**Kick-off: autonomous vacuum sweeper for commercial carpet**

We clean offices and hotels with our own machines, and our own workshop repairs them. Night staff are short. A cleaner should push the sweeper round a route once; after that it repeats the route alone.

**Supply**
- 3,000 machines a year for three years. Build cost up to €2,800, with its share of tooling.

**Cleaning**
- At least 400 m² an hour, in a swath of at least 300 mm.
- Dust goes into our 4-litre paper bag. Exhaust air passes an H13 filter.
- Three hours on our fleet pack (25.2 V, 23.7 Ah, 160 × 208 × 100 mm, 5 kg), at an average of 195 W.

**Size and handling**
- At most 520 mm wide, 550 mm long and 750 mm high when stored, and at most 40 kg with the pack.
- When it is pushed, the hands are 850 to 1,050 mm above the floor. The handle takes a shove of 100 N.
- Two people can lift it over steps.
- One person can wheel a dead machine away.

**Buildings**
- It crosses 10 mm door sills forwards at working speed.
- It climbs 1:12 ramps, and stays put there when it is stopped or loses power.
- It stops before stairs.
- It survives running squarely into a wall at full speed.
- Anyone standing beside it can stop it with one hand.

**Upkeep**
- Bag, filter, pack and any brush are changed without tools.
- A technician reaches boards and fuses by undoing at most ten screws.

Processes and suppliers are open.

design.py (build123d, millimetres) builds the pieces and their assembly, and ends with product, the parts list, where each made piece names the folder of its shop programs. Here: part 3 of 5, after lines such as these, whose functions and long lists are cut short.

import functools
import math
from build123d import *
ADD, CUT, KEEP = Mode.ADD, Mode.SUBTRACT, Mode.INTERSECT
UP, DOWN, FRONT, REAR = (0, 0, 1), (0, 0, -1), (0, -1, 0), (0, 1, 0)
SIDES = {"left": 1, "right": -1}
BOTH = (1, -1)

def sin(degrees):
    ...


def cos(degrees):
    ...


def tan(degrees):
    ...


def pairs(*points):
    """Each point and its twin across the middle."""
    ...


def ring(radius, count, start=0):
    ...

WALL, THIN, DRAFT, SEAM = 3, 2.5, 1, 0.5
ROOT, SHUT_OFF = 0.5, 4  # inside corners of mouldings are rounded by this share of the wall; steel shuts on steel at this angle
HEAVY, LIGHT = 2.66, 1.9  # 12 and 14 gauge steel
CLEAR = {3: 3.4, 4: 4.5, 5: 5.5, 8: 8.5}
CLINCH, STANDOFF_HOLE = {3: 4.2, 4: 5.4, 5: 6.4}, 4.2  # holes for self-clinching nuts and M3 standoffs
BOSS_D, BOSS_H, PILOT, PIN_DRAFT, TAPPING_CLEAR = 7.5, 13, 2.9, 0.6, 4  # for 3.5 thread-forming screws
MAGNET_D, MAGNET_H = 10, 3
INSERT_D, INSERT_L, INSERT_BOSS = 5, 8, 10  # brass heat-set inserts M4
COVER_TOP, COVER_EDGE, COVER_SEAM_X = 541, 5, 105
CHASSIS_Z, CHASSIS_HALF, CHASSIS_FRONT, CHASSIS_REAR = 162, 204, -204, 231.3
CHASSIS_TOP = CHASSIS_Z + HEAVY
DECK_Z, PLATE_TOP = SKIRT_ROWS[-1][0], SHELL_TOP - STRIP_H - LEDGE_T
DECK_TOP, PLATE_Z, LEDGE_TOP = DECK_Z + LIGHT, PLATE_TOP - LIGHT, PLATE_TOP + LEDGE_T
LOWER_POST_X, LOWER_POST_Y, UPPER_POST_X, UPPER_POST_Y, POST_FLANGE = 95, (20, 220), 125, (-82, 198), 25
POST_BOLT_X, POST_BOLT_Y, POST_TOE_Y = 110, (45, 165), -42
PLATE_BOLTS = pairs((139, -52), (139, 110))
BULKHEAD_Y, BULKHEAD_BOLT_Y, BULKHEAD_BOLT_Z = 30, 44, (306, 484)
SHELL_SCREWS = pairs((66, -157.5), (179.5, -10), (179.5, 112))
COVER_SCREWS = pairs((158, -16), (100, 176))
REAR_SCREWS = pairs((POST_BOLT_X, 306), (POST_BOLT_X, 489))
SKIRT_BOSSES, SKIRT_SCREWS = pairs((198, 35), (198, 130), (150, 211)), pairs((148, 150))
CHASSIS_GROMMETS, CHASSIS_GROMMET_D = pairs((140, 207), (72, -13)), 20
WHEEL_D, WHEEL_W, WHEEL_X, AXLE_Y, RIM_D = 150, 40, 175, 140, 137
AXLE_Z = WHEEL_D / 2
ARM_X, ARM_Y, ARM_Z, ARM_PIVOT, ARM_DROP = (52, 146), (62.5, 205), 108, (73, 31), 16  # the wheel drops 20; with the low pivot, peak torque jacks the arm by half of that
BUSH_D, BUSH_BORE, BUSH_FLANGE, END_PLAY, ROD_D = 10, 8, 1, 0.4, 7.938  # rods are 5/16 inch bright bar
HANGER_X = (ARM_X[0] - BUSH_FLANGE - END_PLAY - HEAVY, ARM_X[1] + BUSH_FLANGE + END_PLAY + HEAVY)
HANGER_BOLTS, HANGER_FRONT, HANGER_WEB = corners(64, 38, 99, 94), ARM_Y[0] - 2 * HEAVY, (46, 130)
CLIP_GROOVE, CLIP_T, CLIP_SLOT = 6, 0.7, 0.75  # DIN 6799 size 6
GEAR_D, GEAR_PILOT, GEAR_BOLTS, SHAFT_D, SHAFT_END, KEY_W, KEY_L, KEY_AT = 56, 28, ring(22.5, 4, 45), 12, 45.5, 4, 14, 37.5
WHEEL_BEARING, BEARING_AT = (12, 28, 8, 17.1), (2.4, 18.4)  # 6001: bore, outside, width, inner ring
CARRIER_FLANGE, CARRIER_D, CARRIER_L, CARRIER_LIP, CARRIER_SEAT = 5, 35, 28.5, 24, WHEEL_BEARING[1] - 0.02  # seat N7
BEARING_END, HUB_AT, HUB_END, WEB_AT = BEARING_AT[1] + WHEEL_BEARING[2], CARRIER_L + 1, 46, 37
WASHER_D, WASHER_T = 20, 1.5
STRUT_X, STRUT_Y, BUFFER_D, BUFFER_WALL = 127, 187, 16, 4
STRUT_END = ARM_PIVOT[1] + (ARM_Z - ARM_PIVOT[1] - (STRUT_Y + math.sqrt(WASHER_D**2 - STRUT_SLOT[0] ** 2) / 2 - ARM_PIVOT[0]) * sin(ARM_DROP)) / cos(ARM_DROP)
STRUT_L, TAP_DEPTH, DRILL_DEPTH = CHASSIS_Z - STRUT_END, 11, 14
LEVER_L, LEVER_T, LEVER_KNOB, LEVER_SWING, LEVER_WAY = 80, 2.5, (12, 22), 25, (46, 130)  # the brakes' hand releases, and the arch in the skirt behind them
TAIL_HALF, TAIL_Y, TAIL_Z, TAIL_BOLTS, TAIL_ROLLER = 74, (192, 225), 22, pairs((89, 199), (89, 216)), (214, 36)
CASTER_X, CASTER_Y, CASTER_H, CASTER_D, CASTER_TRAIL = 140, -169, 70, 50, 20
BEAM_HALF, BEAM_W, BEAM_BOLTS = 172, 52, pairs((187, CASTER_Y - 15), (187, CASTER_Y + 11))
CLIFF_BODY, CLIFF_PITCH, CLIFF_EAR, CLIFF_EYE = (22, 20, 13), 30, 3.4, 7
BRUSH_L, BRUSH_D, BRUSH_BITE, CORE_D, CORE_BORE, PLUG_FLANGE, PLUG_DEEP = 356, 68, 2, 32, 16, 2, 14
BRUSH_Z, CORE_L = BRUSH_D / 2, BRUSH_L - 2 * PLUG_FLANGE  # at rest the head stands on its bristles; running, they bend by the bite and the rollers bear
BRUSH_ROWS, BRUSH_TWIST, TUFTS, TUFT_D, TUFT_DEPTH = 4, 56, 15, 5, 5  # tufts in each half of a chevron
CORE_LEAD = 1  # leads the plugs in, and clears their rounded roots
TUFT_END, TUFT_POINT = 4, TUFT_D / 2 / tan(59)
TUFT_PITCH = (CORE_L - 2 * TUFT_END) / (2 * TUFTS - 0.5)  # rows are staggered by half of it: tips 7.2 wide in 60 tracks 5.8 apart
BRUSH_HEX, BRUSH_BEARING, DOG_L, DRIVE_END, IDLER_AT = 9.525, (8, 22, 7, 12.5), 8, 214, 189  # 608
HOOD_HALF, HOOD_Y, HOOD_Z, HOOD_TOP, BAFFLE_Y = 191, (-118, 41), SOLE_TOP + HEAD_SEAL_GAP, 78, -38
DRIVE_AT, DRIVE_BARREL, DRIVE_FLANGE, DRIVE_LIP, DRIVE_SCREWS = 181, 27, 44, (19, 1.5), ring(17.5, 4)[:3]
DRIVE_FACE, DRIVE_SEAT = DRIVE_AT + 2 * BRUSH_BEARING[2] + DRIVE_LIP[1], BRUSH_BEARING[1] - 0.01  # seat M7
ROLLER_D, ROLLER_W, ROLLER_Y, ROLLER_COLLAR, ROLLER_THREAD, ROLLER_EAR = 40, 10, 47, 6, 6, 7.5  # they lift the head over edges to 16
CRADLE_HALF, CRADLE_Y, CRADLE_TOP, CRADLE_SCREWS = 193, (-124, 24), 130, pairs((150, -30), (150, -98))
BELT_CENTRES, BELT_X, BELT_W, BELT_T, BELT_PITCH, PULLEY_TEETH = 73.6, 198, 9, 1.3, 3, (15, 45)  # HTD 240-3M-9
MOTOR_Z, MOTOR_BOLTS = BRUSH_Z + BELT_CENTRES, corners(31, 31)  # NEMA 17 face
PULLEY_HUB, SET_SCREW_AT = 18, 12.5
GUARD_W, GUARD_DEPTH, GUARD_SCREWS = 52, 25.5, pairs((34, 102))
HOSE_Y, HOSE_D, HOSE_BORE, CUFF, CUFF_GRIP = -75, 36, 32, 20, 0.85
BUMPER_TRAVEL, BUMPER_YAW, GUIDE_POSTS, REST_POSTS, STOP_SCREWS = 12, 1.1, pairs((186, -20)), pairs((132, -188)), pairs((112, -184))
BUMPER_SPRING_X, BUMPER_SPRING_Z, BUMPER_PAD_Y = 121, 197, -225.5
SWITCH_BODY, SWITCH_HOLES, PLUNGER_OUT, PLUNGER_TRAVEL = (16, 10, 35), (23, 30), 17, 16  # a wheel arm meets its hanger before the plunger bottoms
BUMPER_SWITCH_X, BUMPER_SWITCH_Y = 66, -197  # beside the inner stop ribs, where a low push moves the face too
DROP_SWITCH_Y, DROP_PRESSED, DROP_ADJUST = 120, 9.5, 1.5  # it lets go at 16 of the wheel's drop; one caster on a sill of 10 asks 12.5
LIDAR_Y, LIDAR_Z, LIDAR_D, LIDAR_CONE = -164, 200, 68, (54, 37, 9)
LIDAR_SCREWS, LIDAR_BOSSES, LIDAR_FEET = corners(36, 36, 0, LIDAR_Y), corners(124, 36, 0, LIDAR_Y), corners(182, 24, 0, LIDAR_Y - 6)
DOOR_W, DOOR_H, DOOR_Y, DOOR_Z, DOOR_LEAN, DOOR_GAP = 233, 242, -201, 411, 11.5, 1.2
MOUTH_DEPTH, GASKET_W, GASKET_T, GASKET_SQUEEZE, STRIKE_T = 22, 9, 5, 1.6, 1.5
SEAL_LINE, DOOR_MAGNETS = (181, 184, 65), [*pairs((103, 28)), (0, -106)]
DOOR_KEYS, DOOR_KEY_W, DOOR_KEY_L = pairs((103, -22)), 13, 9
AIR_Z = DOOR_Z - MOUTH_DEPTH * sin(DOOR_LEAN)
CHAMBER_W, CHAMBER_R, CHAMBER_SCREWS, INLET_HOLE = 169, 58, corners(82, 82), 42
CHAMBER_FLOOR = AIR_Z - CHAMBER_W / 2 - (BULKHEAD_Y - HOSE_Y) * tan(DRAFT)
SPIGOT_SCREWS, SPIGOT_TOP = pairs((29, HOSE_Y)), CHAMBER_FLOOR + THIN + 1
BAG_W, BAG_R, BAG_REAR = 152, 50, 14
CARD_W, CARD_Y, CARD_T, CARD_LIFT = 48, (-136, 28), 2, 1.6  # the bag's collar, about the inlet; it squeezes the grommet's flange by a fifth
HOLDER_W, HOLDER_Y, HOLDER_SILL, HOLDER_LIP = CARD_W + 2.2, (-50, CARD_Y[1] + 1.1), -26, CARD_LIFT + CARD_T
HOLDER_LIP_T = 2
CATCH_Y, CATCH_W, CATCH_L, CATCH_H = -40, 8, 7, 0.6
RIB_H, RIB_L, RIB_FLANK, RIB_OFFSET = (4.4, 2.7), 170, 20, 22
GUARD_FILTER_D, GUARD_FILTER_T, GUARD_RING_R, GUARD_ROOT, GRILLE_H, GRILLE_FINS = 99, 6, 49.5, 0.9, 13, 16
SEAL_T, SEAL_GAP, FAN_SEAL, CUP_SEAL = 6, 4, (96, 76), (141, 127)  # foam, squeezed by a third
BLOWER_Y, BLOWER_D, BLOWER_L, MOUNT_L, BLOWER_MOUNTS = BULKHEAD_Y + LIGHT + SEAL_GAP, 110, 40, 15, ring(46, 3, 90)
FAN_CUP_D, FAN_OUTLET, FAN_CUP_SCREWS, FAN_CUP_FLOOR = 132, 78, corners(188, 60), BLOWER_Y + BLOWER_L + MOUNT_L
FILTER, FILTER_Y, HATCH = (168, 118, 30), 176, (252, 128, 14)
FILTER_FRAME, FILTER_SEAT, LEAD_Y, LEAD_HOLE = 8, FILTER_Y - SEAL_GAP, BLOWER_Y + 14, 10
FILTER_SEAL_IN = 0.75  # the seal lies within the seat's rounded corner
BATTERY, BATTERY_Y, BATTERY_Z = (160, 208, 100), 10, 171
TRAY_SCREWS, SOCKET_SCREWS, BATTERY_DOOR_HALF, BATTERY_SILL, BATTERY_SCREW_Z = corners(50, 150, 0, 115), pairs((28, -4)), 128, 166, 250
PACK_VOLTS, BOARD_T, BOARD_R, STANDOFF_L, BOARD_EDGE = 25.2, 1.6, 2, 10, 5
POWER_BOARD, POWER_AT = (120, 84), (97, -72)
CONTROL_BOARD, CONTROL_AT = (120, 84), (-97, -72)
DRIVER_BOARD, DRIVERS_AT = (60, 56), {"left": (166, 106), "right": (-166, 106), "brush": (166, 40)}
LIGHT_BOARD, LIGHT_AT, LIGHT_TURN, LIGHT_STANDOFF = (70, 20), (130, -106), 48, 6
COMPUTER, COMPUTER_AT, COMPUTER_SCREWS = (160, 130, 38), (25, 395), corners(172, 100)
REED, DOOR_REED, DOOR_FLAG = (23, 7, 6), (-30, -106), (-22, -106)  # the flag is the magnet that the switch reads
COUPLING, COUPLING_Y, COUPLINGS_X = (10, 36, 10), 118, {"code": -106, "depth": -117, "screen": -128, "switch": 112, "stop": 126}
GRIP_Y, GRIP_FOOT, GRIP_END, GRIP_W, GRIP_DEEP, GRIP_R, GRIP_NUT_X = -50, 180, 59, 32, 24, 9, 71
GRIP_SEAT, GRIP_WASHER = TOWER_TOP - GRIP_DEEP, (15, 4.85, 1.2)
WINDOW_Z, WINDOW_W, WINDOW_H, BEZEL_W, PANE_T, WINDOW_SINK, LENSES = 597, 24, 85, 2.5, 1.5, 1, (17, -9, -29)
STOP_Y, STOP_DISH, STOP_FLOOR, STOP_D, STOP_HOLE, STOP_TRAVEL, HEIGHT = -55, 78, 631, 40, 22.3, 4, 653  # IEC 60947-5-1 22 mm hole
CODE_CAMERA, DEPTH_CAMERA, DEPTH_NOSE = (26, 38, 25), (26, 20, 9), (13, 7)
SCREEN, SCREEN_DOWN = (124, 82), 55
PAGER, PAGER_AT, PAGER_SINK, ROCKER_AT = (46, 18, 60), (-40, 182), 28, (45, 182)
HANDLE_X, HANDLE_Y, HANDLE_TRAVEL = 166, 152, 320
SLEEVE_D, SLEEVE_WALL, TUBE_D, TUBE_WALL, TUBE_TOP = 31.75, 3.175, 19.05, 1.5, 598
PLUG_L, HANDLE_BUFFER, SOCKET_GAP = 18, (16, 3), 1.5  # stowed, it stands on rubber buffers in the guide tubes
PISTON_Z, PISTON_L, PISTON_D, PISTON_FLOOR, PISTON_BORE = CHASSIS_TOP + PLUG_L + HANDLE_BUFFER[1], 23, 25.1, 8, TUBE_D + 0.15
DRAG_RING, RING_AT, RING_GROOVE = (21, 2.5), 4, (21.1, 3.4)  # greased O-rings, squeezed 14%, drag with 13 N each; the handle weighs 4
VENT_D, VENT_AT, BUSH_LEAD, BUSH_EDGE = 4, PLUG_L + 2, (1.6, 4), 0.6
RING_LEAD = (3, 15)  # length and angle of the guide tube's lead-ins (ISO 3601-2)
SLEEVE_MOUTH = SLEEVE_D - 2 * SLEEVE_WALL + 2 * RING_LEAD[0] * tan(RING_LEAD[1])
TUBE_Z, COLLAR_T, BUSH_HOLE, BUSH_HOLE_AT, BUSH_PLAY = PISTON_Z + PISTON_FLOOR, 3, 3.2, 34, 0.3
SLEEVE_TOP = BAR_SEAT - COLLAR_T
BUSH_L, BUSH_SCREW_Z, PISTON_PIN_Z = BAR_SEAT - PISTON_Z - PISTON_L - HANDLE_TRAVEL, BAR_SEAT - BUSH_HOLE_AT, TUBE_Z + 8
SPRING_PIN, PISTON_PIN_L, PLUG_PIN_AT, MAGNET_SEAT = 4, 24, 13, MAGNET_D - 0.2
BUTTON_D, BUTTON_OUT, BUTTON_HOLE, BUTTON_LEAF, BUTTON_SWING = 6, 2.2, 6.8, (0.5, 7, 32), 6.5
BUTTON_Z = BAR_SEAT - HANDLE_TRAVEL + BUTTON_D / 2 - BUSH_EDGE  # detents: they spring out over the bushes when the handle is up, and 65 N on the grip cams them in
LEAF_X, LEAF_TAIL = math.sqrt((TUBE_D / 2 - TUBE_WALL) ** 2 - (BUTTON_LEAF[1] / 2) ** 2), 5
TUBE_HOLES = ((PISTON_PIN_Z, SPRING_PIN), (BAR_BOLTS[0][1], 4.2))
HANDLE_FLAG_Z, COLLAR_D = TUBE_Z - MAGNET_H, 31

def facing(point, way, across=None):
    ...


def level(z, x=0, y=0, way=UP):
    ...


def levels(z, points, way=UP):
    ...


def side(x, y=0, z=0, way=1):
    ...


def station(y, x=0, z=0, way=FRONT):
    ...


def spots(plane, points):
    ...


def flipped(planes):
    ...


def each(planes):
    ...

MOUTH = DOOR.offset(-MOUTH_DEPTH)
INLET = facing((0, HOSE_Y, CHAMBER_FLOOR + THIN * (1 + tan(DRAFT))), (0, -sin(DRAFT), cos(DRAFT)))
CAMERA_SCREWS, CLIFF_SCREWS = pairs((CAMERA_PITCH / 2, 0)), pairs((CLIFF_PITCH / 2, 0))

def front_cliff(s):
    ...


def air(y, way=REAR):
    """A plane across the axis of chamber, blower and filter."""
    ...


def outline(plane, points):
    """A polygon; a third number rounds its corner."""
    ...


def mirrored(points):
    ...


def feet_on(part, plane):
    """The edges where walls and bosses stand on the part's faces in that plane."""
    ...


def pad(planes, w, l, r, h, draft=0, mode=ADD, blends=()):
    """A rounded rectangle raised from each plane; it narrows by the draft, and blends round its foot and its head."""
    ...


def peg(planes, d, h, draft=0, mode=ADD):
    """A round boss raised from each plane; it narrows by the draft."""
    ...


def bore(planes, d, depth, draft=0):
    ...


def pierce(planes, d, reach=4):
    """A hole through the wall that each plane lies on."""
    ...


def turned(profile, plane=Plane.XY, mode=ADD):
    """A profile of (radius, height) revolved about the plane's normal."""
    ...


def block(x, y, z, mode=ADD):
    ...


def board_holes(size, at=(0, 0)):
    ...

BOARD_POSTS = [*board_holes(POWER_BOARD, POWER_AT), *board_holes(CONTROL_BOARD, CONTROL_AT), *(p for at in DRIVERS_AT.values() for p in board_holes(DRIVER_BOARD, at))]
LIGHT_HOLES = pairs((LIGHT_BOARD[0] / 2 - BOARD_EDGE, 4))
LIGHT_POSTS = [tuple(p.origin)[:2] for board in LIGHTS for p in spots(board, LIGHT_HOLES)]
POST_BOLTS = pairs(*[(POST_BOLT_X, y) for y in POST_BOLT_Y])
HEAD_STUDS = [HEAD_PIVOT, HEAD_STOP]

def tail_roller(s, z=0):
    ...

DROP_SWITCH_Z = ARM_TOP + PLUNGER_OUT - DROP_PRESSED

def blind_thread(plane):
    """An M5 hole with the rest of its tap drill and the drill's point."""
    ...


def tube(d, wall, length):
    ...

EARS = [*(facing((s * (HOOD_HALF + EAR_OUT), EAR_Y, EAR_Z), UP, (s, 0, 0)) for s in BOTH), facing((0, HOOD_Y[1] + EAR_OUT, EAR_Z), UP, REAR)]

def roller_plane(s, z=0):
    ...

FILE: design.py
def tuft_seats():
    """The root of each tuft in the core: chevron rows, shifted in turn to the left and the right, so that each sweeps the lanes that the last one left."""
    steps = [(360 * row / BRUSH_ROWS + BRUSH_TWIST * k / (TUFTS - 1), s * (k + 0.5) + (-1) ** row / 4) for row in range(BRUSH_ROWS) for k in range(TUFTS) for s in BOTH]
    return [facing((0, 0, CORE_L / 2 + along * TUFT_PITCH), (cos(turn), sin(turn), 0), UP).offset(CORE_D / 2 - TUFT_DEPTH) for turn, along in steps]


def make_brush_core():
    with BuildPart(mode=Mode.PRIVATE) as drilled:
        turned([(0, -TUFT_POINT), (TUFT_D / 2, 0), (TUFT_D / 2, TUFT_DEPTH + 1), (0, TUFT_DEPTH + 1)])
    with BuildPart() as part:
        add(tube(CORE_D, (CORE_D - CORE_BORE) / 2, CORE_L))
        chamfer(part.edges().filter_by(GeomType.CIRCLE).group_by(SortBy.RADIUS)[0], CORE_LEAD)
        add([drilled.part.moved(seat.location) for seat in tuft_seats()], mode=CUT)
    return part.part


def make_brush_plug():
    r = CORE_BORE / 2 - 0.03
    with BuildPart() as part:
        # The flange keeps threads out of the bearings
        turned([(0, 0), (23, 0), (22.9, PLUG_FLANGE), (r, PLUG_FLANGE, ROOT * PLUG_FLANGE), (r - 0.12, PLUG_DEEP), (0, PLUG_DEEP)])
        with BuildSketch():
            RegularPolygon(BRUSH_HEX / 2 + 0.08, 6, major_radius=False)
        extrude(amount=PLUG_DEEP, taper=-0.55, mode=CUT)
    return part.part


def guard_outline(x, inset):
    half = GUARD_W / 2 - inset
    return outline(side(x), mirrored([(half, BRUSH_Z - half, half - 1), (half, CRADLE_TOP - 2 - inset, 8 - inset)]))


def make_belt_guard():
    wall, lean = 1.8, GUARD_DEPTH * tan(DRAFT)
    with BuildPart() as part:
        loft([guard_outline(CRADLE_HALF, 0), guard_outline(CRADLE_HALF + GUARD_DEPTH, lean)], ruled=True)
        fillet(part.faces().sort_by(Axis.X)[-1].edges(), (1 + ROOT) * wall)
        pad(side(CRADLE_HALF, 0, GUARD_SCREWS[0][1]), 2 * GUARD_SCREWS[0][0] + 11, 12, 5, 2, 2)
        loft([guard_outline(CRADLE_HALF - 1, wall), guard_outline(CRADLE_HALF + GUARD_DEPTH - wall, wall + lean)], ruled=True, mode=CUT)
        fillet(feet_on(part, side(CRADLE_HALF + GUARD_DEPTH - wall, way=-1)), ROOT * wall)
        pierce(spots(side(CRADLE_HALF), GUARD_SCREWS), CLEAR[3])
    return part.part


# Air path


def make_bag_spigot():
    outer, inner, top, low = HOSE_D / 2, HOSE_BORE / 2, SPIGOT_TOP - DECK_TOP, -CUFF - 6
    with BuildPart() as part:
        pad(Plane.XY, 2 * SPIGOT_SCREWS[0][0] + 14, 46, 14, THIN, 2)
        turned([(0, low), (outer - 0.1, low), (outer + 0.2, 0), (outer + 0.5, 0), (outer, top), (0, top)])
        fillet(feet_on(part, level(THIN)) + feet_on(part, level(0, way=DOWN)), ROOT * THIN)
        bore(level(low), 2 * inner - 1, top - low, -0.55)
        pierce(levels(0, [(x, 0) for x, _ in SPIGOT_SCREWS]), CLEAR[4])
    return part.part


def chamber_form(inset=0):
    with BuildPart(mode=Mode.PRIVATE) as form:
        pad(air(BULKHEAD_Y - inset, FRONT), CHAMBER_W - 2 * inset, CHAMBER_W - 2 * inset, CHAMBER_R - inset, 260, -DRAFT, blends=[(1 + ROOT) * THIN - inset])
    return form.part


def chamber_ribs():
    """Where each rib starts on the back wall; its x points into the wall that it stands on."""
    flat, r = CHAMBER_W / 2 - CHAMBER_R, CHAMBER_R - THIN
    roots = [(flat + r, k * RIB_OFFSET, 0) for k in BOTH] + [(flat + r * cos(45), k * (flat + r * sin(45)), k * 45) for k in BOTH] + [(RIB_OFFSET, flat + r, 90)]
    return [facing((s * x, BULKHEAD_Y - THIN, AIR_Z + z), FRONT, (s * cos(turn), 0, sin(turn))) for x, z, turn in roots for s in BOTH]


def make_bag_chamber():
    floor, foot = BULKHEAD_Y - THIN, (DECK_TOP - AIR_Z + WALL * sin(DOOR_LEAN)) / cos(DOOR_LEAN)
    with BuildPart() as part:
        add(chamber_form())
        split(bisect_by=MOUTH, keep=Keep.BOTTOM)
        rim = mirrored([(40, foot - 0.6), (111, -70, 40), (111, 97.5, 60)])
        extrude(outline(MOUTH, rim), WALL, dir=REAR)
        fillet(feet_on(part, flipped(MOUTH.offset(-WALL * cos(DOOR_LEAN)))[0]), ROOT * THIN)
        add(chamber_form(THIN), mode=CUT)
        pad([facing(key.origin, REAR).offset(-2) for key in spots(MOUTH, DOOR_KEYS)], 4.5, DOOR_KEY_W + 0.5, 1, 8, -3, CUT)
        # Ribs hold the bag off the walls, so that air leaves it all round
        crests = [(run, run * tan(DRAFT) - high, high + 1) for run, high in zip((0, RIB_L), RIB_H)]
        rib = Solid.make_loft([outline(level(run), [(u, 0.5), (u, -0.5), (u + h, -0.5 - h * tan(RIB_FLANK)), (u + h, 0.5 + h * tan(RIB_FLANK))]).wire() for run, u, h in crests], True)
        add([rib.moved(root.location) for root in chamber_ribs()])
        turned([(GUARD_RING_R, -1), (GUARD_RING_R + 1.8, -1), (GUARD_RING_R + 1.6, GUARD_FILTER_T), (GUARD_RING_R + 0.2, GUARD_FILTER_T)], air(floor, FRONT))
        fillet([edge for edge in feet_on(part, air(floor, FRONT)) if edge.is_closed], GUARD_ROOT)
        pierce(spots(air(BULKHEAD_Y), [(0, 0), *ring(25.5, 6)]), 22)
        pierce(spots(air(BULKHEAD_Y), CHAMBER_SCREWS), CLEAR[4])
        pierce(level(CHAMBER_FLOOR, 0, HOSE_Y), INLET_HOLE)
    return part.part


def make_filter_grille():
    """Pushed onto the ring round the guard filter; its fins keep the bag off the foam and are open to the sides."""
    r, low = GUARD_RING_R + 1.56, GUARD_FILTER_T
    with BuildPart() as part:
        turned([(r + 0.14, 1), (r + 1.9, 1), (r + 2, low), (r + 1.95, low + 1.6), (r - 3, low + 1.6), (r - 3.05, low), (r, low)])
        turned([(10, low), (12, low), (11.85, GRILLE_H), (10.15, GRILLE_H)])
        pad([facing((x, y, low), UP, (x, y, 0)) for x, y in ring((r + 11) / 2, GRILLE_FINS)], r - 11, 1.6, 0, GRILLE_H - low, DRAFT)
    return part.part


def holder_window(height, mode=CUT):
    with BuildPart(mode=Mode.PRIVATE) as window:
        pad(level(0, 0, (HOLDER_SILL + HOLDER_Y[1]) / 2), HOLDER_W, HOLDER_Y[1] - HOLDER_SILL, 0, height, DRAFT)
        fillet(window.edges().group_by(Axis.Z)[-1].sort_by(Axis.Y)[1:], ROOT * HOLDER_LIP_T)
        split(bisect_by=facing((0, HOLDER_SILL, 0), (0, cos(SHUT_OFF), -sin(SHUT_OFF))), keep=Keep.TOP)
    add(window.part, mode=mode)


def holder_throat():
    pad(level(HOLDER_LIP, 0, -3.5), CARD_W - 6, 2 * CARD_Y[1], 0, 3, -SHUT_OFF, CUT)


def make_bag_holder():
    """A frame round the inlet: the bag's collar slides up its sill and under its lips, which press it on the grommet."""
    (front, rear), sill, lip = HOLDER_Y, HOLDER_SILL, HOLDER_LIP
    with BuildPart() as part:
        pad(level(0, 0, (front + rear + THIN) / 2), HOLDER_W + 2 * THIN, rear + THIN - front, 2, lip + HOLDER_LIP_T, DRAFT, blends=(0, 1.5))
        holder_window(lip)
        holder_throat()
        pad(facing((0, front - 5, 0.85), (0, -sin(1.3), cos(1.3))), HOLDER_W, 2 * (sill - front + 5.4), 0, 8, -3, CUT)
        # A catch for the collar, which lets go when the tab is lifted, and the lips' lead-in
        with BuildPart():
            pad(level(0.5, 0, CATCH_Y - CATCH_L / 2), CATCH_W, CATCH_L, 0, CARD_LIFT + 1, 3)
            split(bisect_by=facing((0, CATCH_Y, CARD_LIFT + CATCH_H), (0, -sin(10), cos(10))), keep=Keep.BOTTOM)
        half = lambda z: HOLDER_W / 2 - z * tan(DRAFT)
        loft([outline(station(y), mirrored([(half(0), 0), (half(z), z, ROOT * HOLDER_LIP_T)])) for y, z in ((sill + 0.3, lip + 1), (sill + 6, lip))], ruled=True, mode=CUT)
    return part.part


def make_door_gasket():
    w, h, r = SEAL_LINE
    with BuildPart() as part:
        pad(Plane.XY, w + GASKET_W, h + GASKET_W, r + GASKET_W / 2, GASKET_T)
        pad(Plane.XY, w - GASKET_W, h - GASKET_W, r - GASKET_W / 2, GASKET_T, mode=CUT)
    return part.part


def make_guard_filter():
    with BuildPart() as part:
        peg(Plane.XY, GUARD_FILTER_D, GUARD_FILTER_T)
    return part.part


def make_fan_seal(sizes=FAN_SEAL):
    return tube(sizes[0], (sizes[0] - sizes[1]) / 2, SEAL_T)


def make_cup_seal():
    return make_fan_seal(CUP_SEAL)


def make_filter_seal():
    w, h, _ = FILTER
    with BuildPart() as part:
        pad(Plane.XY, w - 2 * FILTER_SEAL_IN, h - 2 * FILTER_SEAL_IN, 4, SEAL_T)
        pad(Plane.XY, w - 2 * FILTER_FRAME, h - 2 * FILTER_FRAME, 4, SEAL_T, mode=CUT)
    return part.part


LEAD_WAY = side(FAN_CUP_D / 2 - THIN - 0.3, LEAD_Y, AIR_Z)


def make_fan_cup():
    r, depth, (ear, _), rim = FAN_CUP_D / 2, FAN_CUP_FLOOR - BLOWER_Y, FAN_CUP_SCREWS[0], air(BLOWER_Y)
    with BuildPart() as part:
        pad(rim, 2 * ear + 16, 2 * FAN_CUP_SCREWS[0][1] + 20, 10, THIN, 2)
        pad(spots(rim, [(0, s * 20) for s in BOTH]), 2 * ear + 10, 2, 0, 18, PIN_DRAFT)
        # Feet set the squeeze of the seal
        peg(flipped(spots(rim, FAN_CUP_SCREWS)), 9, SEAL_GAP, DRAFT)
        turned([(0, 0), (r + 5, 0), (r + 4.9, THIN), (r, THIN, ROOT * THIN), (r - 1, depth + THIN, 4), (0, depth + THIN)], rim)
        turned([(0, 0), (r - THIN, 0), (r - 1 - THIN, depth, 1.5), (FAN_OUTLET / 2, depth), (FAN_OUTLET / 2 - 0.1, depth + THIN), (0, depth + THIN)], rim, CUT)
        pierce(spots(rim, FAN_CUP_SCREWS) + spots(air(FAN_CUP_FLOOR), BLOWER_MOUNTS), CLEAR[4])
        pierce(LEAD_WAY, LEAD_HOLE)
    return part.part

def make_filter_box():
    start, (w, h, deep), root = FAN_CUP_FLOOR + THIN, FILTER, ROOT * THIN
    with BuildPart() as part:
        pad(air(start), w - 10, h - 7, 10, FILTER_SEAT - start - 1, -DRAFT, blends=[root + THIN])
        pad(air(FILTER_SEAT - THIN), w + 1 + 2 * THIN, h + 1 + 2 * THIN, 6, deep, -DRAFT, blends=[root + THIN])
        fillet(feet_on(part, air(FILTER_SEAT - THIN, FRONT)), root)
        pad(air(start + THIN), w - 10 - 2 * THIN, h - 7 - 2 * THIN, 10 - THIN, FILTER_SEAT - start, -DRAFT, CUT, [root])
        pad(air(FILTER_SEAT), w + 1, h + 1, 6 - THIN, deep, -DRAFT, CUT, [root])
        bore(air(start - 1), FAN_OUTLET, 5, -2)
        pierce(spots(air(start), BLOWER_MOUNTS), CLEAR[4])
    return part.part


# Telescopic handle


def make_guide_tube():
    with BuildPart() as part:
        add(tube(SLEEVE_D, SLEEVE_WALL, SLEEVE_TOP - CHASSIS_TOP))
        for end in (Plane.XY, level(SLEEVE_TOP - CHASSIS_TOP, way=DOWN)):
            turned([(0, 0), (SLEEVE_MOUTH / 2, 0), (SLEEVE_D / 2 - SLEEVE_WALL, RING_LEAD[0]), (0, RING_LEAD[0])], end, CUT)
        pierce(station(0, 0, BUSH_SCREW_Z - CHASSIS_TOP), 3, SLEEVE_D)
        pierce(station(0, 0, PLUG_PIN_AT), SPRING_PIN, SLEEVE_D)
        pierce(side(0, 0, VENT_AT), VENT_D, SLEEVE_D)  # lets out the air under the piston
    return part.part


def make_tube_plug():
    with BuildPart() as part:
        peg(Plane.XY, PISTON_D, PLUG_L)
        chamfer(part.edges().sort_by(Axis.Z)[-1], 0.8)
        blind_thread(Plane.XY)
        pierce(station(0, 0, PLUG_PIN_AT), SPRING_PIN, PISTON_D)
    return part.part


def make_handle_tube():
    with BuildPart() as part:
        add(tube(TUBE_D, TUBE_WALL, TUBE_TOP - TUBE_Z))
        for z, d in TUBE_HOLES:
            pierce(station(0, 0, z - TUBE_Z), d, TUBE_D)
        bore(side(0, 0, BUTTON_Z - TUBE_Z), BUTTON_HOLE, TUBE_D)
    return part.part


def make_handle_bush():
    """A long cone below eases the button in; the short one on top is the detent's seat."""
    r, inner, (flare, lead) = PISTON_D / 2, (TUBE_D + BUSH_PLAY) / 2, BUSH_LEAD
    with BuildPart() as part:
        turned([(inner, BUSH_EDGE), (inner + BUSH_EDGE, 0), (COLLAR_D / 2, 0), (COLLAR_D / 2, COLLAR_T), (r, COLLAR_T), (r, BUSH_L - 0.3), (r - 0.3, BUSH_L), (inner + flare, BUSH_L), (inner, BUSH_L - lead)])
        pierce(station(0, 0, BUSH_HOLE_AT), BUSH_HOLE, PISTON_D)  # two screw tips peg it to the guide tube
    return part.part


def make_handle_piston():
    """A cup over the tube's end, so that the pin passes right through both of the tube's walls."""
    r, inner, (root, width) = PISTON_D / 2, PISTON_BORE / 2, RING_GROOVE
    with BuildPart() as part:
        turned([(0, 0), (r - 0.8, 0), (r, 0.8), (r, PISTON_L - 0.3), (r - 0.3, PISTON_L), (inner + 0.4, PISTON_L), (inner, PISTON_L - 0.4), (inner, PISTON_FLOOR), (0, PISTON_FLOOR)])
        bore(level(HANDLE_FLAG_Z - PISTON_Z), MAGNET_SEAT, MAGNET_H)
        turned([(root / 2, 0), (PISTON_D, 0), (PISTON_D, width), (root / 2, width)], level(RING_AT - width / 2), CUT)
        pierce(station(0, 0, PISTON_PIN_Z - PISTON_Z), SPRING_PIN, PISTON_D)
    return part.part


# Circuit boards


def bare_board(size, holes):
    with BuildPart() as part:
        pad(Plane.XY, *size, BOARD_R, BOARD_T)
        pierce(levels(0, holes), 3.2)
    return part.part


def make_power_board():
    return bare_board(POWER_BOARD, board_holes(POWER_BOARD))


def make_control_board():
    return bare_board(CONTROL_BOARD, board_holes(CONTROL_BOARD))


def make_driver_board():
    return bare_board(DRIVER_BOARD, board_holes(DRIVER_BOARD))


def make_light_board():
    return bare_board(LIGHT_BOARD, LIGHT_HOLES)


# Standard parts

BUTTON_HEADS = {3: (5.7, 1.65, 2), 4: (7.6, 2.2, 2.5), 5: (9.5, 2.75, 3)}  # ISO 7380: across, high, key
CAP_HEADS = {4: (7, 4, 3), 5: (8.5, 5, 4)}  # ISO 4762
HEX_HEADS = {5: (8, 3.5)}  # ISO 4017: across flats, high


def hexagon(plane, flats, h, mode=ADD):
    with BuildSketch(plane, mode=Mode.PRIVATE) as sketch:
        RegularPolygon(flats / 2, 6, major_radius=False)
    extrude(sketch.sketch, h, mode=mode)


def shank(d, length):
    return [(0, -length), (0.38 * d, -length), (d / 2, 0.12 * d - length), (d / 2, 0)]


def make_button_screw(d=4, length=8):
    across, high, key = BUTTON_HEADS[d]
    with BuildPart() as part:
        turned([*shank(d, length), (across / 2, 0), (across / 2, 0.15 * high), (0.45 * across, 0.4 * high), (0.2 * across + 0.1, high), (0, high)])
        hexagon(level(high), key, -0.6 * high, CUT)
    return part.part


def make_cap_screw(d=5, length=16):
    across, high, key = CAP_HEADS[d]
    with BuildPart() as part:
        turned([*shank(d, length), (across / 2, 0), (across / 2, 0.9 * high), (0.45 * across, high), (0, high)])
        hexagon(level(high), key, -0.55 * high, CUT)
    return part.part


def make_hex_screw(d=5, length=50):
    """ISO 4017: threaded up to the head."""
    flats, high = HEX_HEADS[d]
    with BuildPart() as part:
        turned([*shank(d, length), (0, 0)])
        hexagon(Plane.XY, flats, high)
    return part.part


def make_tapping_screw():
    with BuildPart() as part:
        turned([(0, -13), (0.35, -13), (1.75, -10.2), (1.75, 0), (3.3, 0), (3.3, 1.7), (2.25, 2.9), (0, 2.9)])
        pad([level(1.4), facing((0, 0, 1.4), UP, REAR)], 3.6, 0.8, 0, 2, mode=CUT)
    return part.part


def make_thumb_screw(length=8):
    with BuildPart() as part:
        turned([*shank(4, length), (4, 0), (4, 6), (8, 6, 0.4), (8, 9.5, 0.4), (0, 9.5)])
        pad(level(8), 16, 1.6, 0, 2, mode=CUT)
    return part.part


SET_SCREW_L = 5


def make_set_screw():
    with BuildPart() as part:
        turned([*shank(3, SET_SCREW_L), (0, 0)])
        hexagon(Plane.XY, 1.5, -2, CUT)
    return part.part


def make_nut(d=5, flats=8, high=4.7, collar=0):
    with BuildPart() as part:
        hexagon(Plane.XY, flats, high)
        turned([(0, 0), (flats / 2, 0), (0.6 * flats, 0.08 * flats), (0.6 * flats, high - 0.08 * flats), (flats / 2, high), (0, high)], mode=KEEP)
        if collar:
            peg(level(high), 0.94 * flats, collar, 20)
        bore(Plane.XY, d, high + collar)
    return part.part


def flanged(bore_d, d, length, flange_d, flange_t):
    """A flange standing on z = 0 with a sleeve below it."""
    with BuildPart() as part:
        turned([(bore_d / 2, -length), (d / 2, -length), (d / 2, 0), (flange_d / 2, 0), (flange_d / 2, flange_t), (bore_d / 2, flange_t)])
    return part.part


def make_clinch_nut(d=5):
    return flanged(d, CLINCH[d], 0.9, *{3: (6.3, 1.5), 4: (7.9, 2), 5: (8.7, 2)}[d])


def make_insert():
    with BuildPart() as part:
        peg(level(0, way=DOWN), INSERT_D, INSERT_L)
        bore(level(0, way=DOWN), 4, INSERT_L)
    return part.part


def make_pivot_bush():
    return flanged(BUSH_BORE + 0.03, BUSH_D + 0.06, 4, 15, BUSH_FLANGE)


def make_standoff(length=STANDOFF_L):
    return tube(STANDOFF_HOLE, 0.6, length)


def make_wide_washer():
    return tube(WASHER_D, (WASHER_D - 5.3) / 2, WASHER_T)


def make_e_clip():
    with BuildPart() as part:
        add(tube(12, 3, CLIP_T))
        extrude(outline(Plane.XY, [(0, -2.6), (2, -2.6), (7, -3), (7, 3), (2, 2.6), (0, 2.6)]), CLIP_T, mode=CUT)
    return part.part


def make_inner_ring(bearing=WHEEL_BEARING):
    return tube(bearing[3], (bearing[3] - bearing[0]) / 2, bearing[2])


def make_outer_ring(bearing=WHEEL_BEARING):
    return tube(bearing[1], (bearing[1] - bearing[3]) / 2 - 0.1, bearing[2])


def disc(d, h, edge=0.2):
    with BuildPart() as part:
        peg(Plane.XY, d, h)
        chamfer(part.edges().filter_by(GeomType.CIRCLE), edge)
    return part.part


def make_snap_spring():
    """The bow and the back leg of a V spring, which spreads in the tube."""
    t, wide, length = BUTTON_LEAF
    outer = [(LEAF_X, length), (LEAF_X, length + 2, 1.5), (LEAF_X - 3, length + 2, 1.5), (-LEAF_X, -LEAF_TAIL)]
    inner = [(t - LEAF_X, -LEAF_TAIL), (LEAF_X - 2.65, length + 2 - t, 1), (LEAF_X - t, length + 2 - t, 1), (LEAF_X - t, length)]
    with BuildPart() as part:
        extrude(outline(station(0), outer + inner), wide / 2, both=True)
    return part.part


def make_snap_button():
    """The V spring's other leg, with a button that ends in a cone of 90 degrees."""
    (t, wide, length), tip, r = BUTTON_LEAF, TUBE_D / 2 + BUTTON_OUT, BUTTON_D / 2
    with BuildPart() as part:
        turned([(0, LEAF_X), (r, LEAF_X), (r, TUBE_D / 2), (r - BUTTON_OUT, tip, 1.5), (0, tip)], side(0))
        block((LEAF_X - t, LEAF_X), (-wide / 2, wide / 2), (-LEAF_TAIL, length))
    return part.part


def make_drag_ring():
    inside, cord = DRAG_RING
    with BuildPart() as part:
        Torus((inside + cord) / 2, cord / 2)
    return part.part


def make_handle_buffer():
    with BuildPart() as part:
        peg(level(0, way=DOWN), *HANDLE_BUFFER, 23.5)
    return part.part


def make_grommet(hole=CHASSIS_GROMMET_D, panel=HEAVY, wall=3):
    r = hole / 2
    with BuildPart() as part:
        turned([(r - wall, -2, 0.8), (r - 0.3, -2), (r + 1.2, -0.4), (r + 1.2, 0), (r, 0), (r, panel), (r + 3, panel), (r + 3, panel + 2, 1.2), (r - wall, panel + 2, 0.8)])
    return part.part


def make_spring_pin(length=PISTON_PIN_L):
    with BuildPart() as part:
        add(tube(SPRING_PIN + 0.08, 0.8, length))  # 4.5 across when free, drawn as fitted
        block((0, SPRING_PIN), (-0.2, 0.2), (0, length), CUT)
    return part.part


# Bought units

GEAR_L, WHEEL_MOTOR_L, BRAKE_L, BRAKE_D, ENCODER_L, ENCODER_D, GEAR_THREAD = 52, 56, 16, 52, 14, 44, 11


def make_gear_motor():
    tail = -HEAVY - GEAR_L - WHEEL_MOTOR_L
    with BuildPart() as part:
        turned([(0, -22), (7.55, -22), (7.55, 0), (11.5, 0), (11.5, BEARING_AT[0]), (GEAR_PILOT / 2 - 0.02, BEARING_AT[0]), (GEAR_PILOT / 2 - 0.02, -HEAVY), (GEAR_D / 2, -HEAVY), (GEAR_D / 2, -16), (27, -16), (27, 6 - GEAR_L),
                (28.5, 6 - GEAR_L), (28.5, -HEAVY - GEAR_L - 6), (27.5, -HEAVY - GEAR_L - 6), (27.5, tail + 10), (28.5, tail + 10), (28.5, tail, 2),
                (BRAKE_D / 2, tail), (BRAKE_D / 2, tail - BRAKE_L), (ENCODER_D / 2, tail - BRAKE_L), (ENCODER_D / 2, tail - BRAKE_L - ENCODER_L, 3), (0, tail - BRAKE_L - ENCODER_L)])
        bore(levels(-HEAVY, GEAR_BOLTS, DOWN), 5, GEAR_THREAD)
        peg(side(25, 0, tail + 16), 11, 8)  # cable gland
    return part.part


LEVER_AT = -HEAVY - GEAR_L - WHEEL_MOTOR_L - 0.1 - LEVER_T


def make_brake_lever():
    """The brake's own hand release: lifted, its cam holds the brake open, and its switch breaks the Hall sensors' supply, so that the motor can't drive."""
    r, (knob, width) = BRAKE_D / 2 + 0.05, LEVER_KNOB
    with BuildPart() as part:
        with BuildSketch(level(LEVER_AT)):
            Circle(r + 3)
            Polygon((0, -knob), (LEVER_L, -knob / 3), (LEVER_L, knob / 3), (0, knob), align=None)
            Circle(r, mode=CUT)
        extrude(amount=LEVER_T)
        turned([(0, 0), (knob / 2, 0, 2), (knob / 2, width, 2), (0, width)], level(LEVER_AT + 2 * LEVER_T, LEVER_L, 0, DOWN))
    return part.part


def key_seat():
    return facing((SHAFT_D / 2 - 2.5, 0, KEY_AT), (1, 0, 0))


def make_gear_shaft():
    with BuildPart() as part:
        turned([(0, -21.9), (7.5, -21.9), (7.5, BEARING_AT[0]), (SHAFT_D / 2, BEARING_AT[0]), (SHAFT_D / 2, SHAFT_END - 0.5), (SHAFT_D / 2 - 0.5, SHAFT_END), (0, SHAFT_END)])
        pad(key_seat(), KEY_W, KEY_L, KEY_W, KEY_W, mode=CUT)
        bore(level(SHAFT_END, way=DOWN), 5, TAP_DEPTH)
    return part.part


def make_key():
    with BuildPart() as part:
        pad(key_seat(), KEY_W, KEY_L, KEY_W, KEY_W)
    return part.part


def make_caster_stem():
    with BuildPart() as part:
        turned([(0, -12), (5, -12), (5, -5), (18, -5), (18, 0, 2), (4, 0), (4, 14), (0, 14)], level(CASTER_H))
    return part.part


def make_caster_fork():
    top, axle = CASTER_H - 5.1, CASTER_D / 2
    with BuildPart() as part:
        turned([(5.05, top - 8), (20, top - 8), (20, top, 3), (5.05, top)])
        for s in BOTH:
            extrude(outline(side(s * 12), [(-14, top - 7), (CASTER_TRAIL - 6, axle - 8, 5), (CASTER_TRAIL + 9, axle - 8, 5), (CASTER_TRAIL + 4, top - 14), (14, top - 7)]), 1, both=True)
        peg(side(-15, CASTER_TRAIL, axle), 6, 30)
    return part.part


def make_caster_wheel():
    half = [(3.05, 10.8), (7, 10.8), (8, 5), (17, 5), (18, 9.5), (CASTER_D / 2, 9.5, 4)]
    with BuildPart() as part:
        turned(half + [(p[0], -p[1], *p[2:]) for p in half[::-1]])
    return part.part


BRUSH_MOTOR_L = 78


def make_brush_motor():
    with BuildPart() as part:
        pad([level(0, way=DOWN), level(-BRUSH_MOTOR_L)], 42, 42, 4, 10)
        pad(level(0, way=DOWN), 41.5, 41.5, 10, BRUSH_MOTOR_L)
        peg(Plane.XY, 22, 2)
        bore(level(2, way=DOWN), 5.1, 32)
        bore(levels(0, MOTOR_BOLTS, DOWN), 3, 6)
    return part.part


def make_brush_motor_shaft():
    with BuildPart() as part:
        peg(level(-29.9), 5, 52.5)
        block((2, 3), (-3, 3), (8, 30), CUT)
    return part.part


PULLEY_D = [teeth * BELT_PITCH / math.pi - 0.76 for teeth in PULLEY_TEETH]


def make_pulley(size=0, bore_d=5):
    r, teeth, width = PULLEY_D[size] / 2, PULLEY_TEETH[size], BELT_W + 0.3
    with BuildPart() as part:
        with BuildSketch(level(-0.3)):
            Circle(r)
            with PolarLocations(r - 0.35, teeth):
                Circle(0.9, mode=CUT)
        extrude(amount=width + 0.3)
        if size == 0:  # the large one has no flanges, so the belt slides off it
            peg([level(-0.3, way=DOWN), level(width)], 2 * r + 4, 0.8)
        peg(level(width), PULLEY_HUB, 6.3)
        pierce(Plane.XY, bore_d, 20)
        bore(side(0, 0, SET_SCREW_AT), 3, PULLEY_HUB)
    return part.part


def make_belt():
    lean = math.degrees(math.asin((PULLEY_D[1] - PULLEY_D[0]) / 2 / BELT_CENTRES))
    with BuildPart() as part:
        with BuildSketch():
            for more, mode in ((BELT_T, ADD), (0.02, CUT)):
                small, large = (d / 2 + more for d in PULLEY_D)
                upper, lower = (small * cos(lean), BELT_CENTRES + small * sin(lean)), (large * cos(lean), large * sin(lean))
                with BuildLine():
                    ThreePointArc(upper, (0, BELT_CENTRES + small), (-upper[0], upper[1]))
                    ThreePointArc(lower, (0, -large), (-lower[0], lower[1]))
                    for s in BOTH:
                        Line((s * upper[0], upper[1]), (s * lower[0], lower[1]))
                make_face(mode=mode)
        extrude(amount=BELT_W)
    return part.part


def make_tuft():
    with BuildPart() as part:
        peg(Plane.XY, TUFT_D + 0.04, TUFT_DEPTH)
        peg(level(TUFT_DEPTH), TUFT_D + 0.04, (BRUSH_D - CORE_D) / 2 - 0.2, -3.5)
    return part.part


def make_roller_stud():
    collar, end = ROLLER_COLLAR - 0.2, ROLLER_COLLAR + ROLLER_W + 0.2
    with BuildPart() as part:
        turned([*shank(5, ROLLER_THREAD), (6, 0), (6, collar), (4, collar), (4, end), (5, end), (5, end + 1), (0, end + 1)])
        hexagon(level(end + 1), 4, -3, CUT)
    return part.part


def make_roller():
    half = [(4.05, 0), (9, 0), (10, 2.5), (ROLLER_D / 2 - 5, 2.5), (ROLLER_D / 2 - 4, 0), (ROLLER_D / 2, 0, 2.5)]
    with BuildPart() as part:
        turned(half + [(p[0], ROLLER_W - p[1], *p[2:]) for p in half[::-1]])
    return part.part


HOSE_Z, HOSE_TOP = HOOD_TOP + 5, DECK_Z - 5


def make_hose():
    r, length, pitch = HOSE_D / 2, HOSE_TOP - HOSE_Z, 7
    ribs = [CUFF + 2 + k * pitch for k in range(int((length - 2 * CUFF - 2) / pitch))]
    inside = [*(p for z in ribs for p in ((r, z), (r + 2, z + pitch / 2))), (r, ribs[-1] + pitch)]
    cuff = [(r + 2, CUFF), (r + 2, 0), (r - CUFF_GRIP, 0), (r - CUFF_GRIP, CUFF)]
    with BuildPart() as part:
        turned(cuff + inside + [(u, length - v) for u, v in cuff[::-1]] + [(u + 1.2, v) for u, v in inside[::-1]])
    return part.part


def make_blower():
    r = BLOWER_D / 2
    with BuildPart() as part:
        turned([(20, 0), (r, 0, 6), (r, BLOWER_L, 2), (30, BLOWER_L), (30, 82, 4), (0, 82), (0, 40), (4.05, 40), (4.05, 22), (r - 2, 22), (r - 2, 4, 4), (20, 4)])
        bore(levels(22, ring(21, 6)), 13, 60)
        bore(levels(BLOWER_L, BLOWER_MOUNTS, DOWN), 4, 8)
    return part.part


def make_impeller():
    with BuildPart() as part:
        turned([(0, 7), (6, 9), (12, 18), (48, 18), (48, 20), (4, 20), (4, 39.9), (0, 39.9)])
        pad([facing((x, y, 19), DOWN, (x - 0.8 * y, y + 0.8 * x, 0)) for x, y in ring(32, 9)], 32, 1, 0, 14)
    return part.part


def make_rubber_mount():
    with BuildPart() as part:
        turned([(0, -6), (2, -6), (2, 0), (6, 0), (6, 2), (5, MOUNT_L / 2), (6, MOUNT_L - 2), (6, MOUNT_L), (0, MOUNT_L)])
        bore(level(MOUNT_L, way=DOWN), 4, 6.5)
    return part.part


def bag_form(inset=0):
    with BuildPart(mode=Mode.PRIVATE) as form:
        pad(air(BAG_REAR - inset, FRONT), BAG_W - 2 * inset, BAG_W - 2 * inset, BAG_R - inset, 260)
        split(bisect_by=MOUTH.offset(-3 - inset), keep=Keep.BOTTOM)
    return form.part


def make_dust_bag():
    """Filled from the top through a limp inner sleeve, which falls shut when the air stops. The card collar ends in a pull tab behind the door."""
    paper, card, (tab, heel) = 0.4, INLET.offset(CARD_LIFT), CARD_Y
    with BuildPart() as part:
        add(bag_form())
        pad(spots(card, [(0, (tab + heel) / 2)]), CARD_W, heel - tab, 8, CARD_T)
        pad(spots(card, [(0, CATCH_Y - CATCH_L / 2)]), CATCH_W + 1, CATCH_L, 0, CARD_T, mode=CUT)
        peg(card, HOSE_BORE + 7, 10)
        add(bag_form(paper), mode=CUT)
        peg(card, HOSE_BORE + 2 * paper, BAG_W - HOSE_BORE)
        bore(card, HOSE_BORE, BAG_W - HOSE_BORE)
    return part.part


def make_hepa_filter():
    w, h, deep = FILTER
    pleats = [(-w / 2 + 7 + k * (w - 14) / 40, 3 + (deep - 6) * (k % 2)) for k in range(41)]
    with BuildPart() as part:
        pad(Plane.XY, w, h, 4, deep)
        pad(Plane.XY, w - 2 * FILTER_FRAME, h - 2 * FILTER_FRAME, 0, deep, mode=CUT)
        extrude(outline(station(0), pleats + [(u, v + 2.5) for u, v in pleats[::-1]]), h / 2 - 5, both=True)
    return part.part


PLUG, PLUG_Z, PLUG_PLAY, PLUG_LEAD = (30, 12, 9), 14, 2, 2  # only the sprung contacts touch: pads, rails and tray stop the pack within this play
CONTACT_D, CONTACT_X = 6, 7


def make_battery():
    w, l, h = BATTERY
    with BuildPart() as part:
        pad(station(0, 0, h / 2, REAR), w, h, 8, l)
        pad(station(l, 0, h - 30), 90, 28, 10, 22, mode=CUT)
        block((-45, 45), (l - 6, l), (h - 28, h - 14))
        pad(station(0, 0, PLUG_Z, REAR), PLUG[0] + 2 * PLUG_PLAY, PLUG[1] + 2 * PLUG_PLAY, 3, PLUG[2] + PLUG_PLAY, mode=CUT)
        chamfer(part.faces().sort_by(Axis.Y)[0].edges(), 1.5)
    return part.part


SOCKET_H = 34


def make_battery_socket():
    y = SOCKET_SCREWS[0][1]
    with BuildPart() as part:
        pad(level(0, 0, y), 68, 16, 4, 3)
        block((-20, 20), (y - 8, y + 8), (0, SOCKET_H))
        block((-20, 20), (y, BATTERY_Y - PLUG_PLAY), (8, SOCKET_H))
        pad(station(BATTERY_Y - PLUG_PLAY, 0, BATTERY_Z - CHASSIS_TOP + PLUG_Z, REAR), *PLUG[:2], 3, PLUG[2] + PLUG_PLAY)
        chamfer(part.edges().group_by(Axis.Y)[-1], PLUG_LEAD)
        pierce(levels(0, SOCKET_SCREWS), CLEAR[4])
    return part.part


def make_socket_contact():
    with BuildPart() as part:
        turned([(0, 0), (CONTACT_D / 2, 0), (CONTACT_D / 2, PLUG_PLAY, 1), (0, PLUG_PLAY)])
    return part.part


def make_lidar():
    r = LIDAR_D / 2
    with BuildPart() as part:
        turned([(0, 0), (r, 0), (r, 28, 2), (r - 4, 28), (r - 6, 58), (r - 4, 58), (r - 4, 68, 4), (0, 68)])
        bore(levels(0, [(x, y - LIDAR_Y) for x, y in LIDAR_SCREWS]), 3, 6)
    return part.part


def lenses(planes):
    for plane in each(planes):
        turned([(0, -0.4), (1.5, -0.6), (3, -1.5), (4, 0), (0, 0)], plane, CUT)


def make_depth_camera():
    w, h, deep = DEPTH_CAMERA
    with BuildPart() as part:
        pad(Plane.XY, w, h, 3, deep)
        peg(level(deep), *DEPTH_NOSE)
        lenses(level(deep + DEPTH_NOSE[1]))
        bore(levels(0, CAMERA_SCREWS), 3, 6)
    return part.part


def make_code_camera():
    w, h, deep = CODE_CAMERA
    with BuildPart() as part:
        pad(Plane.XY, w, h, 6, deep)
        lenses(levels(deep, [(0, k * (LENSES[1] - LENSES[2]) / 2) for k in BOTH]))
        bore(levels(0, CAMERA_SCREWS), 3, 6)
    return part.part


def make_coupling():
    """A socket on its base, with the plug latched into it from the rear."""
    w, l, h = COUPLING
    with BuildPart() as part:
        block((-w / 2, w / 2), (-l / 2, 2), (0, h))
        pad(station(2, 0, h / 2, REAR), w - 1.5, h - 1.5, 2, l / 2 - 2)
        extrude(outline(side(0), [(-3, h), (6, h - 1), (14, h + 1.5), (14, h + 2.5), (-3, h + 1.2)]), 2, both=True)
    return part.part


def make_screen():
    with BuildPart() as part:
        pad(Plane.XY, *SCREEN, 6, 1.5)
        pad(level(1.3), 96, 55, 0, 1, mode=CUT)
        pad(level(0, way=DOWN), SCREEN[0] - 17, SCREEN[1] - 18, 3, 12)
    return part.part


def make_computer():
    l, h, deep = COMPUTER
    with BuildPart() as part:
        pad(Plane.XY, l + 24, h - 14, 5, 2)
        pad(Plane.XY, l, h, 4, deep)
        pad(levels(deep - 9, [(k * 9, 0) for k in range(-7, 8)]), 6, h, 0, 9, mode=CUT)
        pierce(levels(0, COMPUTER_SCREWS), CLEAR[4])
    return part.part


def make_cliff_sensor():
    w, h, deep = CLIFF_BODY
    with BuildPart() as part:
        pad(Plane.XY, CLIFF_PITCH + 8, 9, 4, CLIFF_EAR)
        pad(Plane.XY, w, h, 2, deep)
        bore([station(-h / 2, s * 4, CLIFF_EYE, REAR) for s in BOTH], 6, 1)
        pierce(levels(0, CLIFF_SCREWS), 3.2)
    return part.part


def make_door_switch():
    with BuildPart() as part:
        pad(Plane.XY, *REED[:2], 1, REED[2])
    return part.part


def make_handle_switch():
    with BuildPart() as part:
        pad(station(SLEEVE_D / 2, way=REAR), REED[1], REED[0], 1, REED[2])
        peg(level(-5), SLEEVE_D + 1.2, 10)
        pierce(Plane.XY, SLEEVE_D - 0.04, 6)
    return part.part


def make_plunger_switch():
    w, t, l = SWITCH_BODY
    with BuildPart() as part:
        pad(level(0, way=DOWN), w, t, 1, l)
        bore(level(0, way=DOWN), 5.1, PLUNGER_TRAVEL + 5)
        pierce([station(0, 0, -k) for k in SWITCH_HOLES], 3, t)
    return part.part


def make_plunger():
    with BuildPart() as part:
        turned([(0, -5), (2.5, -5), (2.5, PLUNGER_OUT, 2), (0, PLUNGER_OUT)])
    return part.part


STOP_BODY_L = 44


def make_stop_switch():
    with BuildPart() as part:
        turned([(0, -STOP_BODY_L), (10, -STOP_BODY_L), (10, -14), (11, -14), (11, 0), (15, 0), (14, 5), (6.05, 5), (6.05, -8), (0, -8)])
    return part.part


def make_stop_button():
    top = HEIGHT - STOP_FLOOR
    with BuildPart() as part:
        turned([(0, STOP_TRAVEL - 8), (6, STOP_TRAVEL - 8), (6, 5 + STOP_TRAVEL), (STOP_D / 2, 5 + STOP_TRAVEL, 1), (STOP_D / 2, top - 1.5, 4), (6, top), (0, top)])
    return part.part


def make_stop_nut():
    return tube(29, 3.5, 6)


def make_rocker_switch():
    with BuildPart() as part:
        pad(level(0, way=DOWN), 19, 12.7, 0, 11)
        pad(levels(-11, pairs((3.5, 0)), DOWN), 0.8, 4.8, 0, 6.1)
        pad(Plane.XY, 21, 15, 0, 2)
        extrude(outline(station(0), [(-8.3, 2), (8.3, 2), (8.3, 5.1), (-8.3, 3)]), 5, both=True)
    return part.part


def make_pager():
    with BuildPart() as part:
        pad(Plane.XY, *PAGER[:2], 5, PAGER[2])
        fillet(part.edges().group_by(Axis.Z)[-1], 3)
        bore(station(PAGER[1] / 2, 0, 43), 14, 0.6)
    return part.part


# Where the copies stand: for each piece, named sets of planes


def wheel_plane(s, z=0):
    return side(s * (ARM_X[1] + z), AXLE_Y, AXLE_Z, s)


def brush_plane(x, s=1):
    return side(s * x, 0, BRUSH_Z, s)


def sided(place, name=""):
    return {f"{hand} {name}".strip(): each(place(s)) for hand, s in SIDES.items()}


def handed(s, points):
    return [(s * abs(x), y) for x, y in points]


def drop_switch(s, pressed=0):
    return facing((s * (HANGER_X[0] + HEAVY + SWITCH_BODY[1] / 2), DROP_SWITCH_Y, DROP_SWITCH_Z + pressed), DOWN, REAR)


def handle_plane(s, z, way=UP):
    """Its x points to the middle."""
    return facing((s * HANDLE_X, HANDLE_Y, z), way, (-s, 0, 0))


MOTOR_FACE, SMALL_PULLEY = side(CRADLE_HALF - LIGHT, 0, MOTOR_Z), side(BELT_X, 0, MOTOR_Z)
COMPUTER_FACE, CORE_END = side(-UPPER_POST_X, *COMPUTER_AT, -1), brush_plane(-CORE_L / 2)
BRUSH_BEARINGS = {"near": [brush_plane(DRIVE_AT)], "far": [brush_plane(DRIVE_FACE - BRUSH_BEARING[2])], "idler": [brush_plane(IDLER_AT, -1)]}
BUMPER_SWITCHES = sided(lambda s: station(BUMPER_SWITCH_Y, s * BUMPER_SWITCH_X, CHASSIS_TOP + SWITCH_BODY[1] / 2), "bumper")
DOOR_SWITCH, HANDLE_SWITCH = flipped(spots(MOUTH.offset(-WALL * cos(DOOR_LEAN)), [DOOR_REED]))[0], handle_plane(-1, HANDLE_FLAG_Z + MAGNET_H / 2)
GRIP_NUTS = [((GRIP_FOOT, GRIP_Y), COVER_TOP, 0.05), ((GRIP_NUT_X, GRIP_Y), GRIP_SEAT, 0.35)]

PLACES = {
    "Clinch nut": {
        "chassis": levels(CHASSIS_TOP, BEAM_BOLTS + STOP_SCREWS + TAIL_BOLTS),
        **sided(lambda s: flipped(roller_plane(s, -LIGHT)), "roller"),
        **sided(lambda s: flipped(tail_roller(s, -HEAVY)), "tail roller"),
        **sided(lambda s: levels(CHASSIS_Z - HEAVY, handed(s, HANGER_BOLTS), DOWN), "hanger"),
        **sided(lambda s: levels(CHASSIS_TOP + LIGHT, handed(s, POST_BOLTS[::2])), "post foot"),
        **sided(lambda s: levels(DECK_Z - LIGHT, handed(s, POST_BOLTS[::2]), DOWN), "post head"),
        **sided(lambda s: levels(PLATE_Z - LIGHT, handed(s, PLATE_BOLTS[::2]), DOWN), "upper post"),
        "deck": levels(DECK_Z, pairs((POST_BOLT_X, POST_TOE_Y)), DOWN),
        "top plate": levels(PLATE_Z, COVER_SCREWS, DOWN),
    },

    "Clinch nut M4": {
        "chassis": levels(CHASSIS_Z, TRAY_SCREWS + SOCKET_SCREWS, DOWN),
        "chassis front": [station(CHASSIS_FRONT + HEAVY, s * BUMPER_SPRING_X, BUMPER_SPRING_Z, REAR) for s in BOTH],
        "chassis rear": spots(station(CHASSIS_REAR - HEAVY), SKIRT_SCREWS),
        **sided(lambda s: station(LOWER_POST_Y[1] - LIGHT, s * POST_BOLT_X, BATTERY_SCREW_Z), "lower post"),
        **sided(lambda s: spots(station(UPPER_POST_Y[1] - LIGHT), handed(s, [*REAR_SCREWS[::2], (POST_BOLT_X, AIR_Z)])), "upper post"),
        "computer": spots(side(LIGHT - UPPER_POST_X, *COMPUTER_AT), COMPUTER_SCREWS),
        "lidar": levels(CHASSIS_TOP + LIGHT, LIDAR_FEET),
        "deck": levels(DECK_Z, SPIGOT_SCREWS, DOWN),
        "chamber": spots(air(BULKHEAD_Y + LIGHT), CHAMBER_SCREWS),
        "fan cup": spots(air(BULKHEAD_Y, FRONT), FAN_CUP_SCREWS),
        **sided(lambda s: [side(s * (UPPER_POST_X - 2 * LIGHT), BULKHEAD_BOLT_Y, z, -s) for z in BULKHEAD_BOLT_Z], "bulkhead"),
        "top plate": levels(PLATE_Z, SHELL_SCREWS, DOWN),
    },
    "Clinch nut M3": {**sided(lambda s: flipped(spots(front_cliff(s).offset(-LIGHT), CLIFF_SCREWS))), "cradle": flipped(spots(side(CRADLE_HALF - LIGHT), GUARD_SCREWS))},
    "Insert": {"sole": flipped(EARS)},
    "Roller stud": {**sided(roller_plane, "roller"), **sided(tail_roller, "tail roller")},
    "Roller": {**sided(lambda s: roller_plane(s, ROLLER_COLLAR), "roller"), **sided(lambda s: tail_roller(s, ROLLER_COLLAR), "tail roller")},
    "Standoff": {"boards": levels(CHASSIS_Z, BOARD_POSTS)},
    "Short standoff": {"lights": levels(PLATE_Z, LIGHT_POSTS)},
    "Screw M5x10": {
        "tubes": levels(CHASSIS_Z, pairs((HANDLE_X, HANDLE_Y)), DOWN),
        "guide posts": levels(CHASSIS_Z, GUIDE_POSTS + REST_POSTS, DOWN),
        "lower posts": levels(CHASSIS_Z, POST_BOLTS, DOWN),
        "beam": levels(CHASSIS_Z - HEAVY, BEAM_BOLTS, DOWN),
        "tail": levels(CHASSIS_Z - HEAVY, TAIL_BOLTS, DOWN),
        "upper posts": levels(DECK_TOP + LIGHT, POST_BOLTS + pairs((POST_BOLT_X, POST_TOE_Y))),
        "top plate": levels(PLATE_TOP, PLATE_BOLTS),
        "cover": levels(PLATE_TOP + THIN, COVER_SCREWS),
    },
    "Locking screw M5x10": {
        **sided(lambda s: levels(CHASSIS_TOP, handed(s, [*HANGER_BOLTS, (STRUT_X, STRUT_Y)])), "module"),
        **sided(lambda s: level(STRUT_END - WASHER_T, s * STRUT_X, STRUT_Y, DOWN), "strut"),
        **sided(lambda s: wheel_plane(s, HUB_END + WASHER_T), "wheel"),
        **sided(lambda s: [side(s * CHASSIS_HALF, y, z, s) for y, z in HEAD_STUDS], "studs"),
    },
    "Locking screw M3x6": {"brush motor": spots(MOTOR_FACE.offset(LIGHT), MOTOR_BOLTS)},
    "Hex screw M5x50": {"bumper": levels(CHASSIS_Z, STOP_SCREWS, DOWN)},
    "Grip washer": {"grips": [p for at, z, _ in GRIP_NUTS for p in levels(z - WALL, pairs(at), DOWN)]},
    "Screw M5x16": {"grips": [p for at, z, _ in GRIP_NUTS for p in levels(z - WALL - GRIP_WASHER[2], pairs(at), DOWN)]},
    "Nut M5": sided(lambda s: [facing((s * x, y, z + WALL + play), UP, REAR) for (x, y), z, play in GRIP_NUTS]),
    "Cap screw M5x16": sided(lambda s: spots(wheel_plane(s, CARRIER_FLANGE), GEAR_BOLTS)),
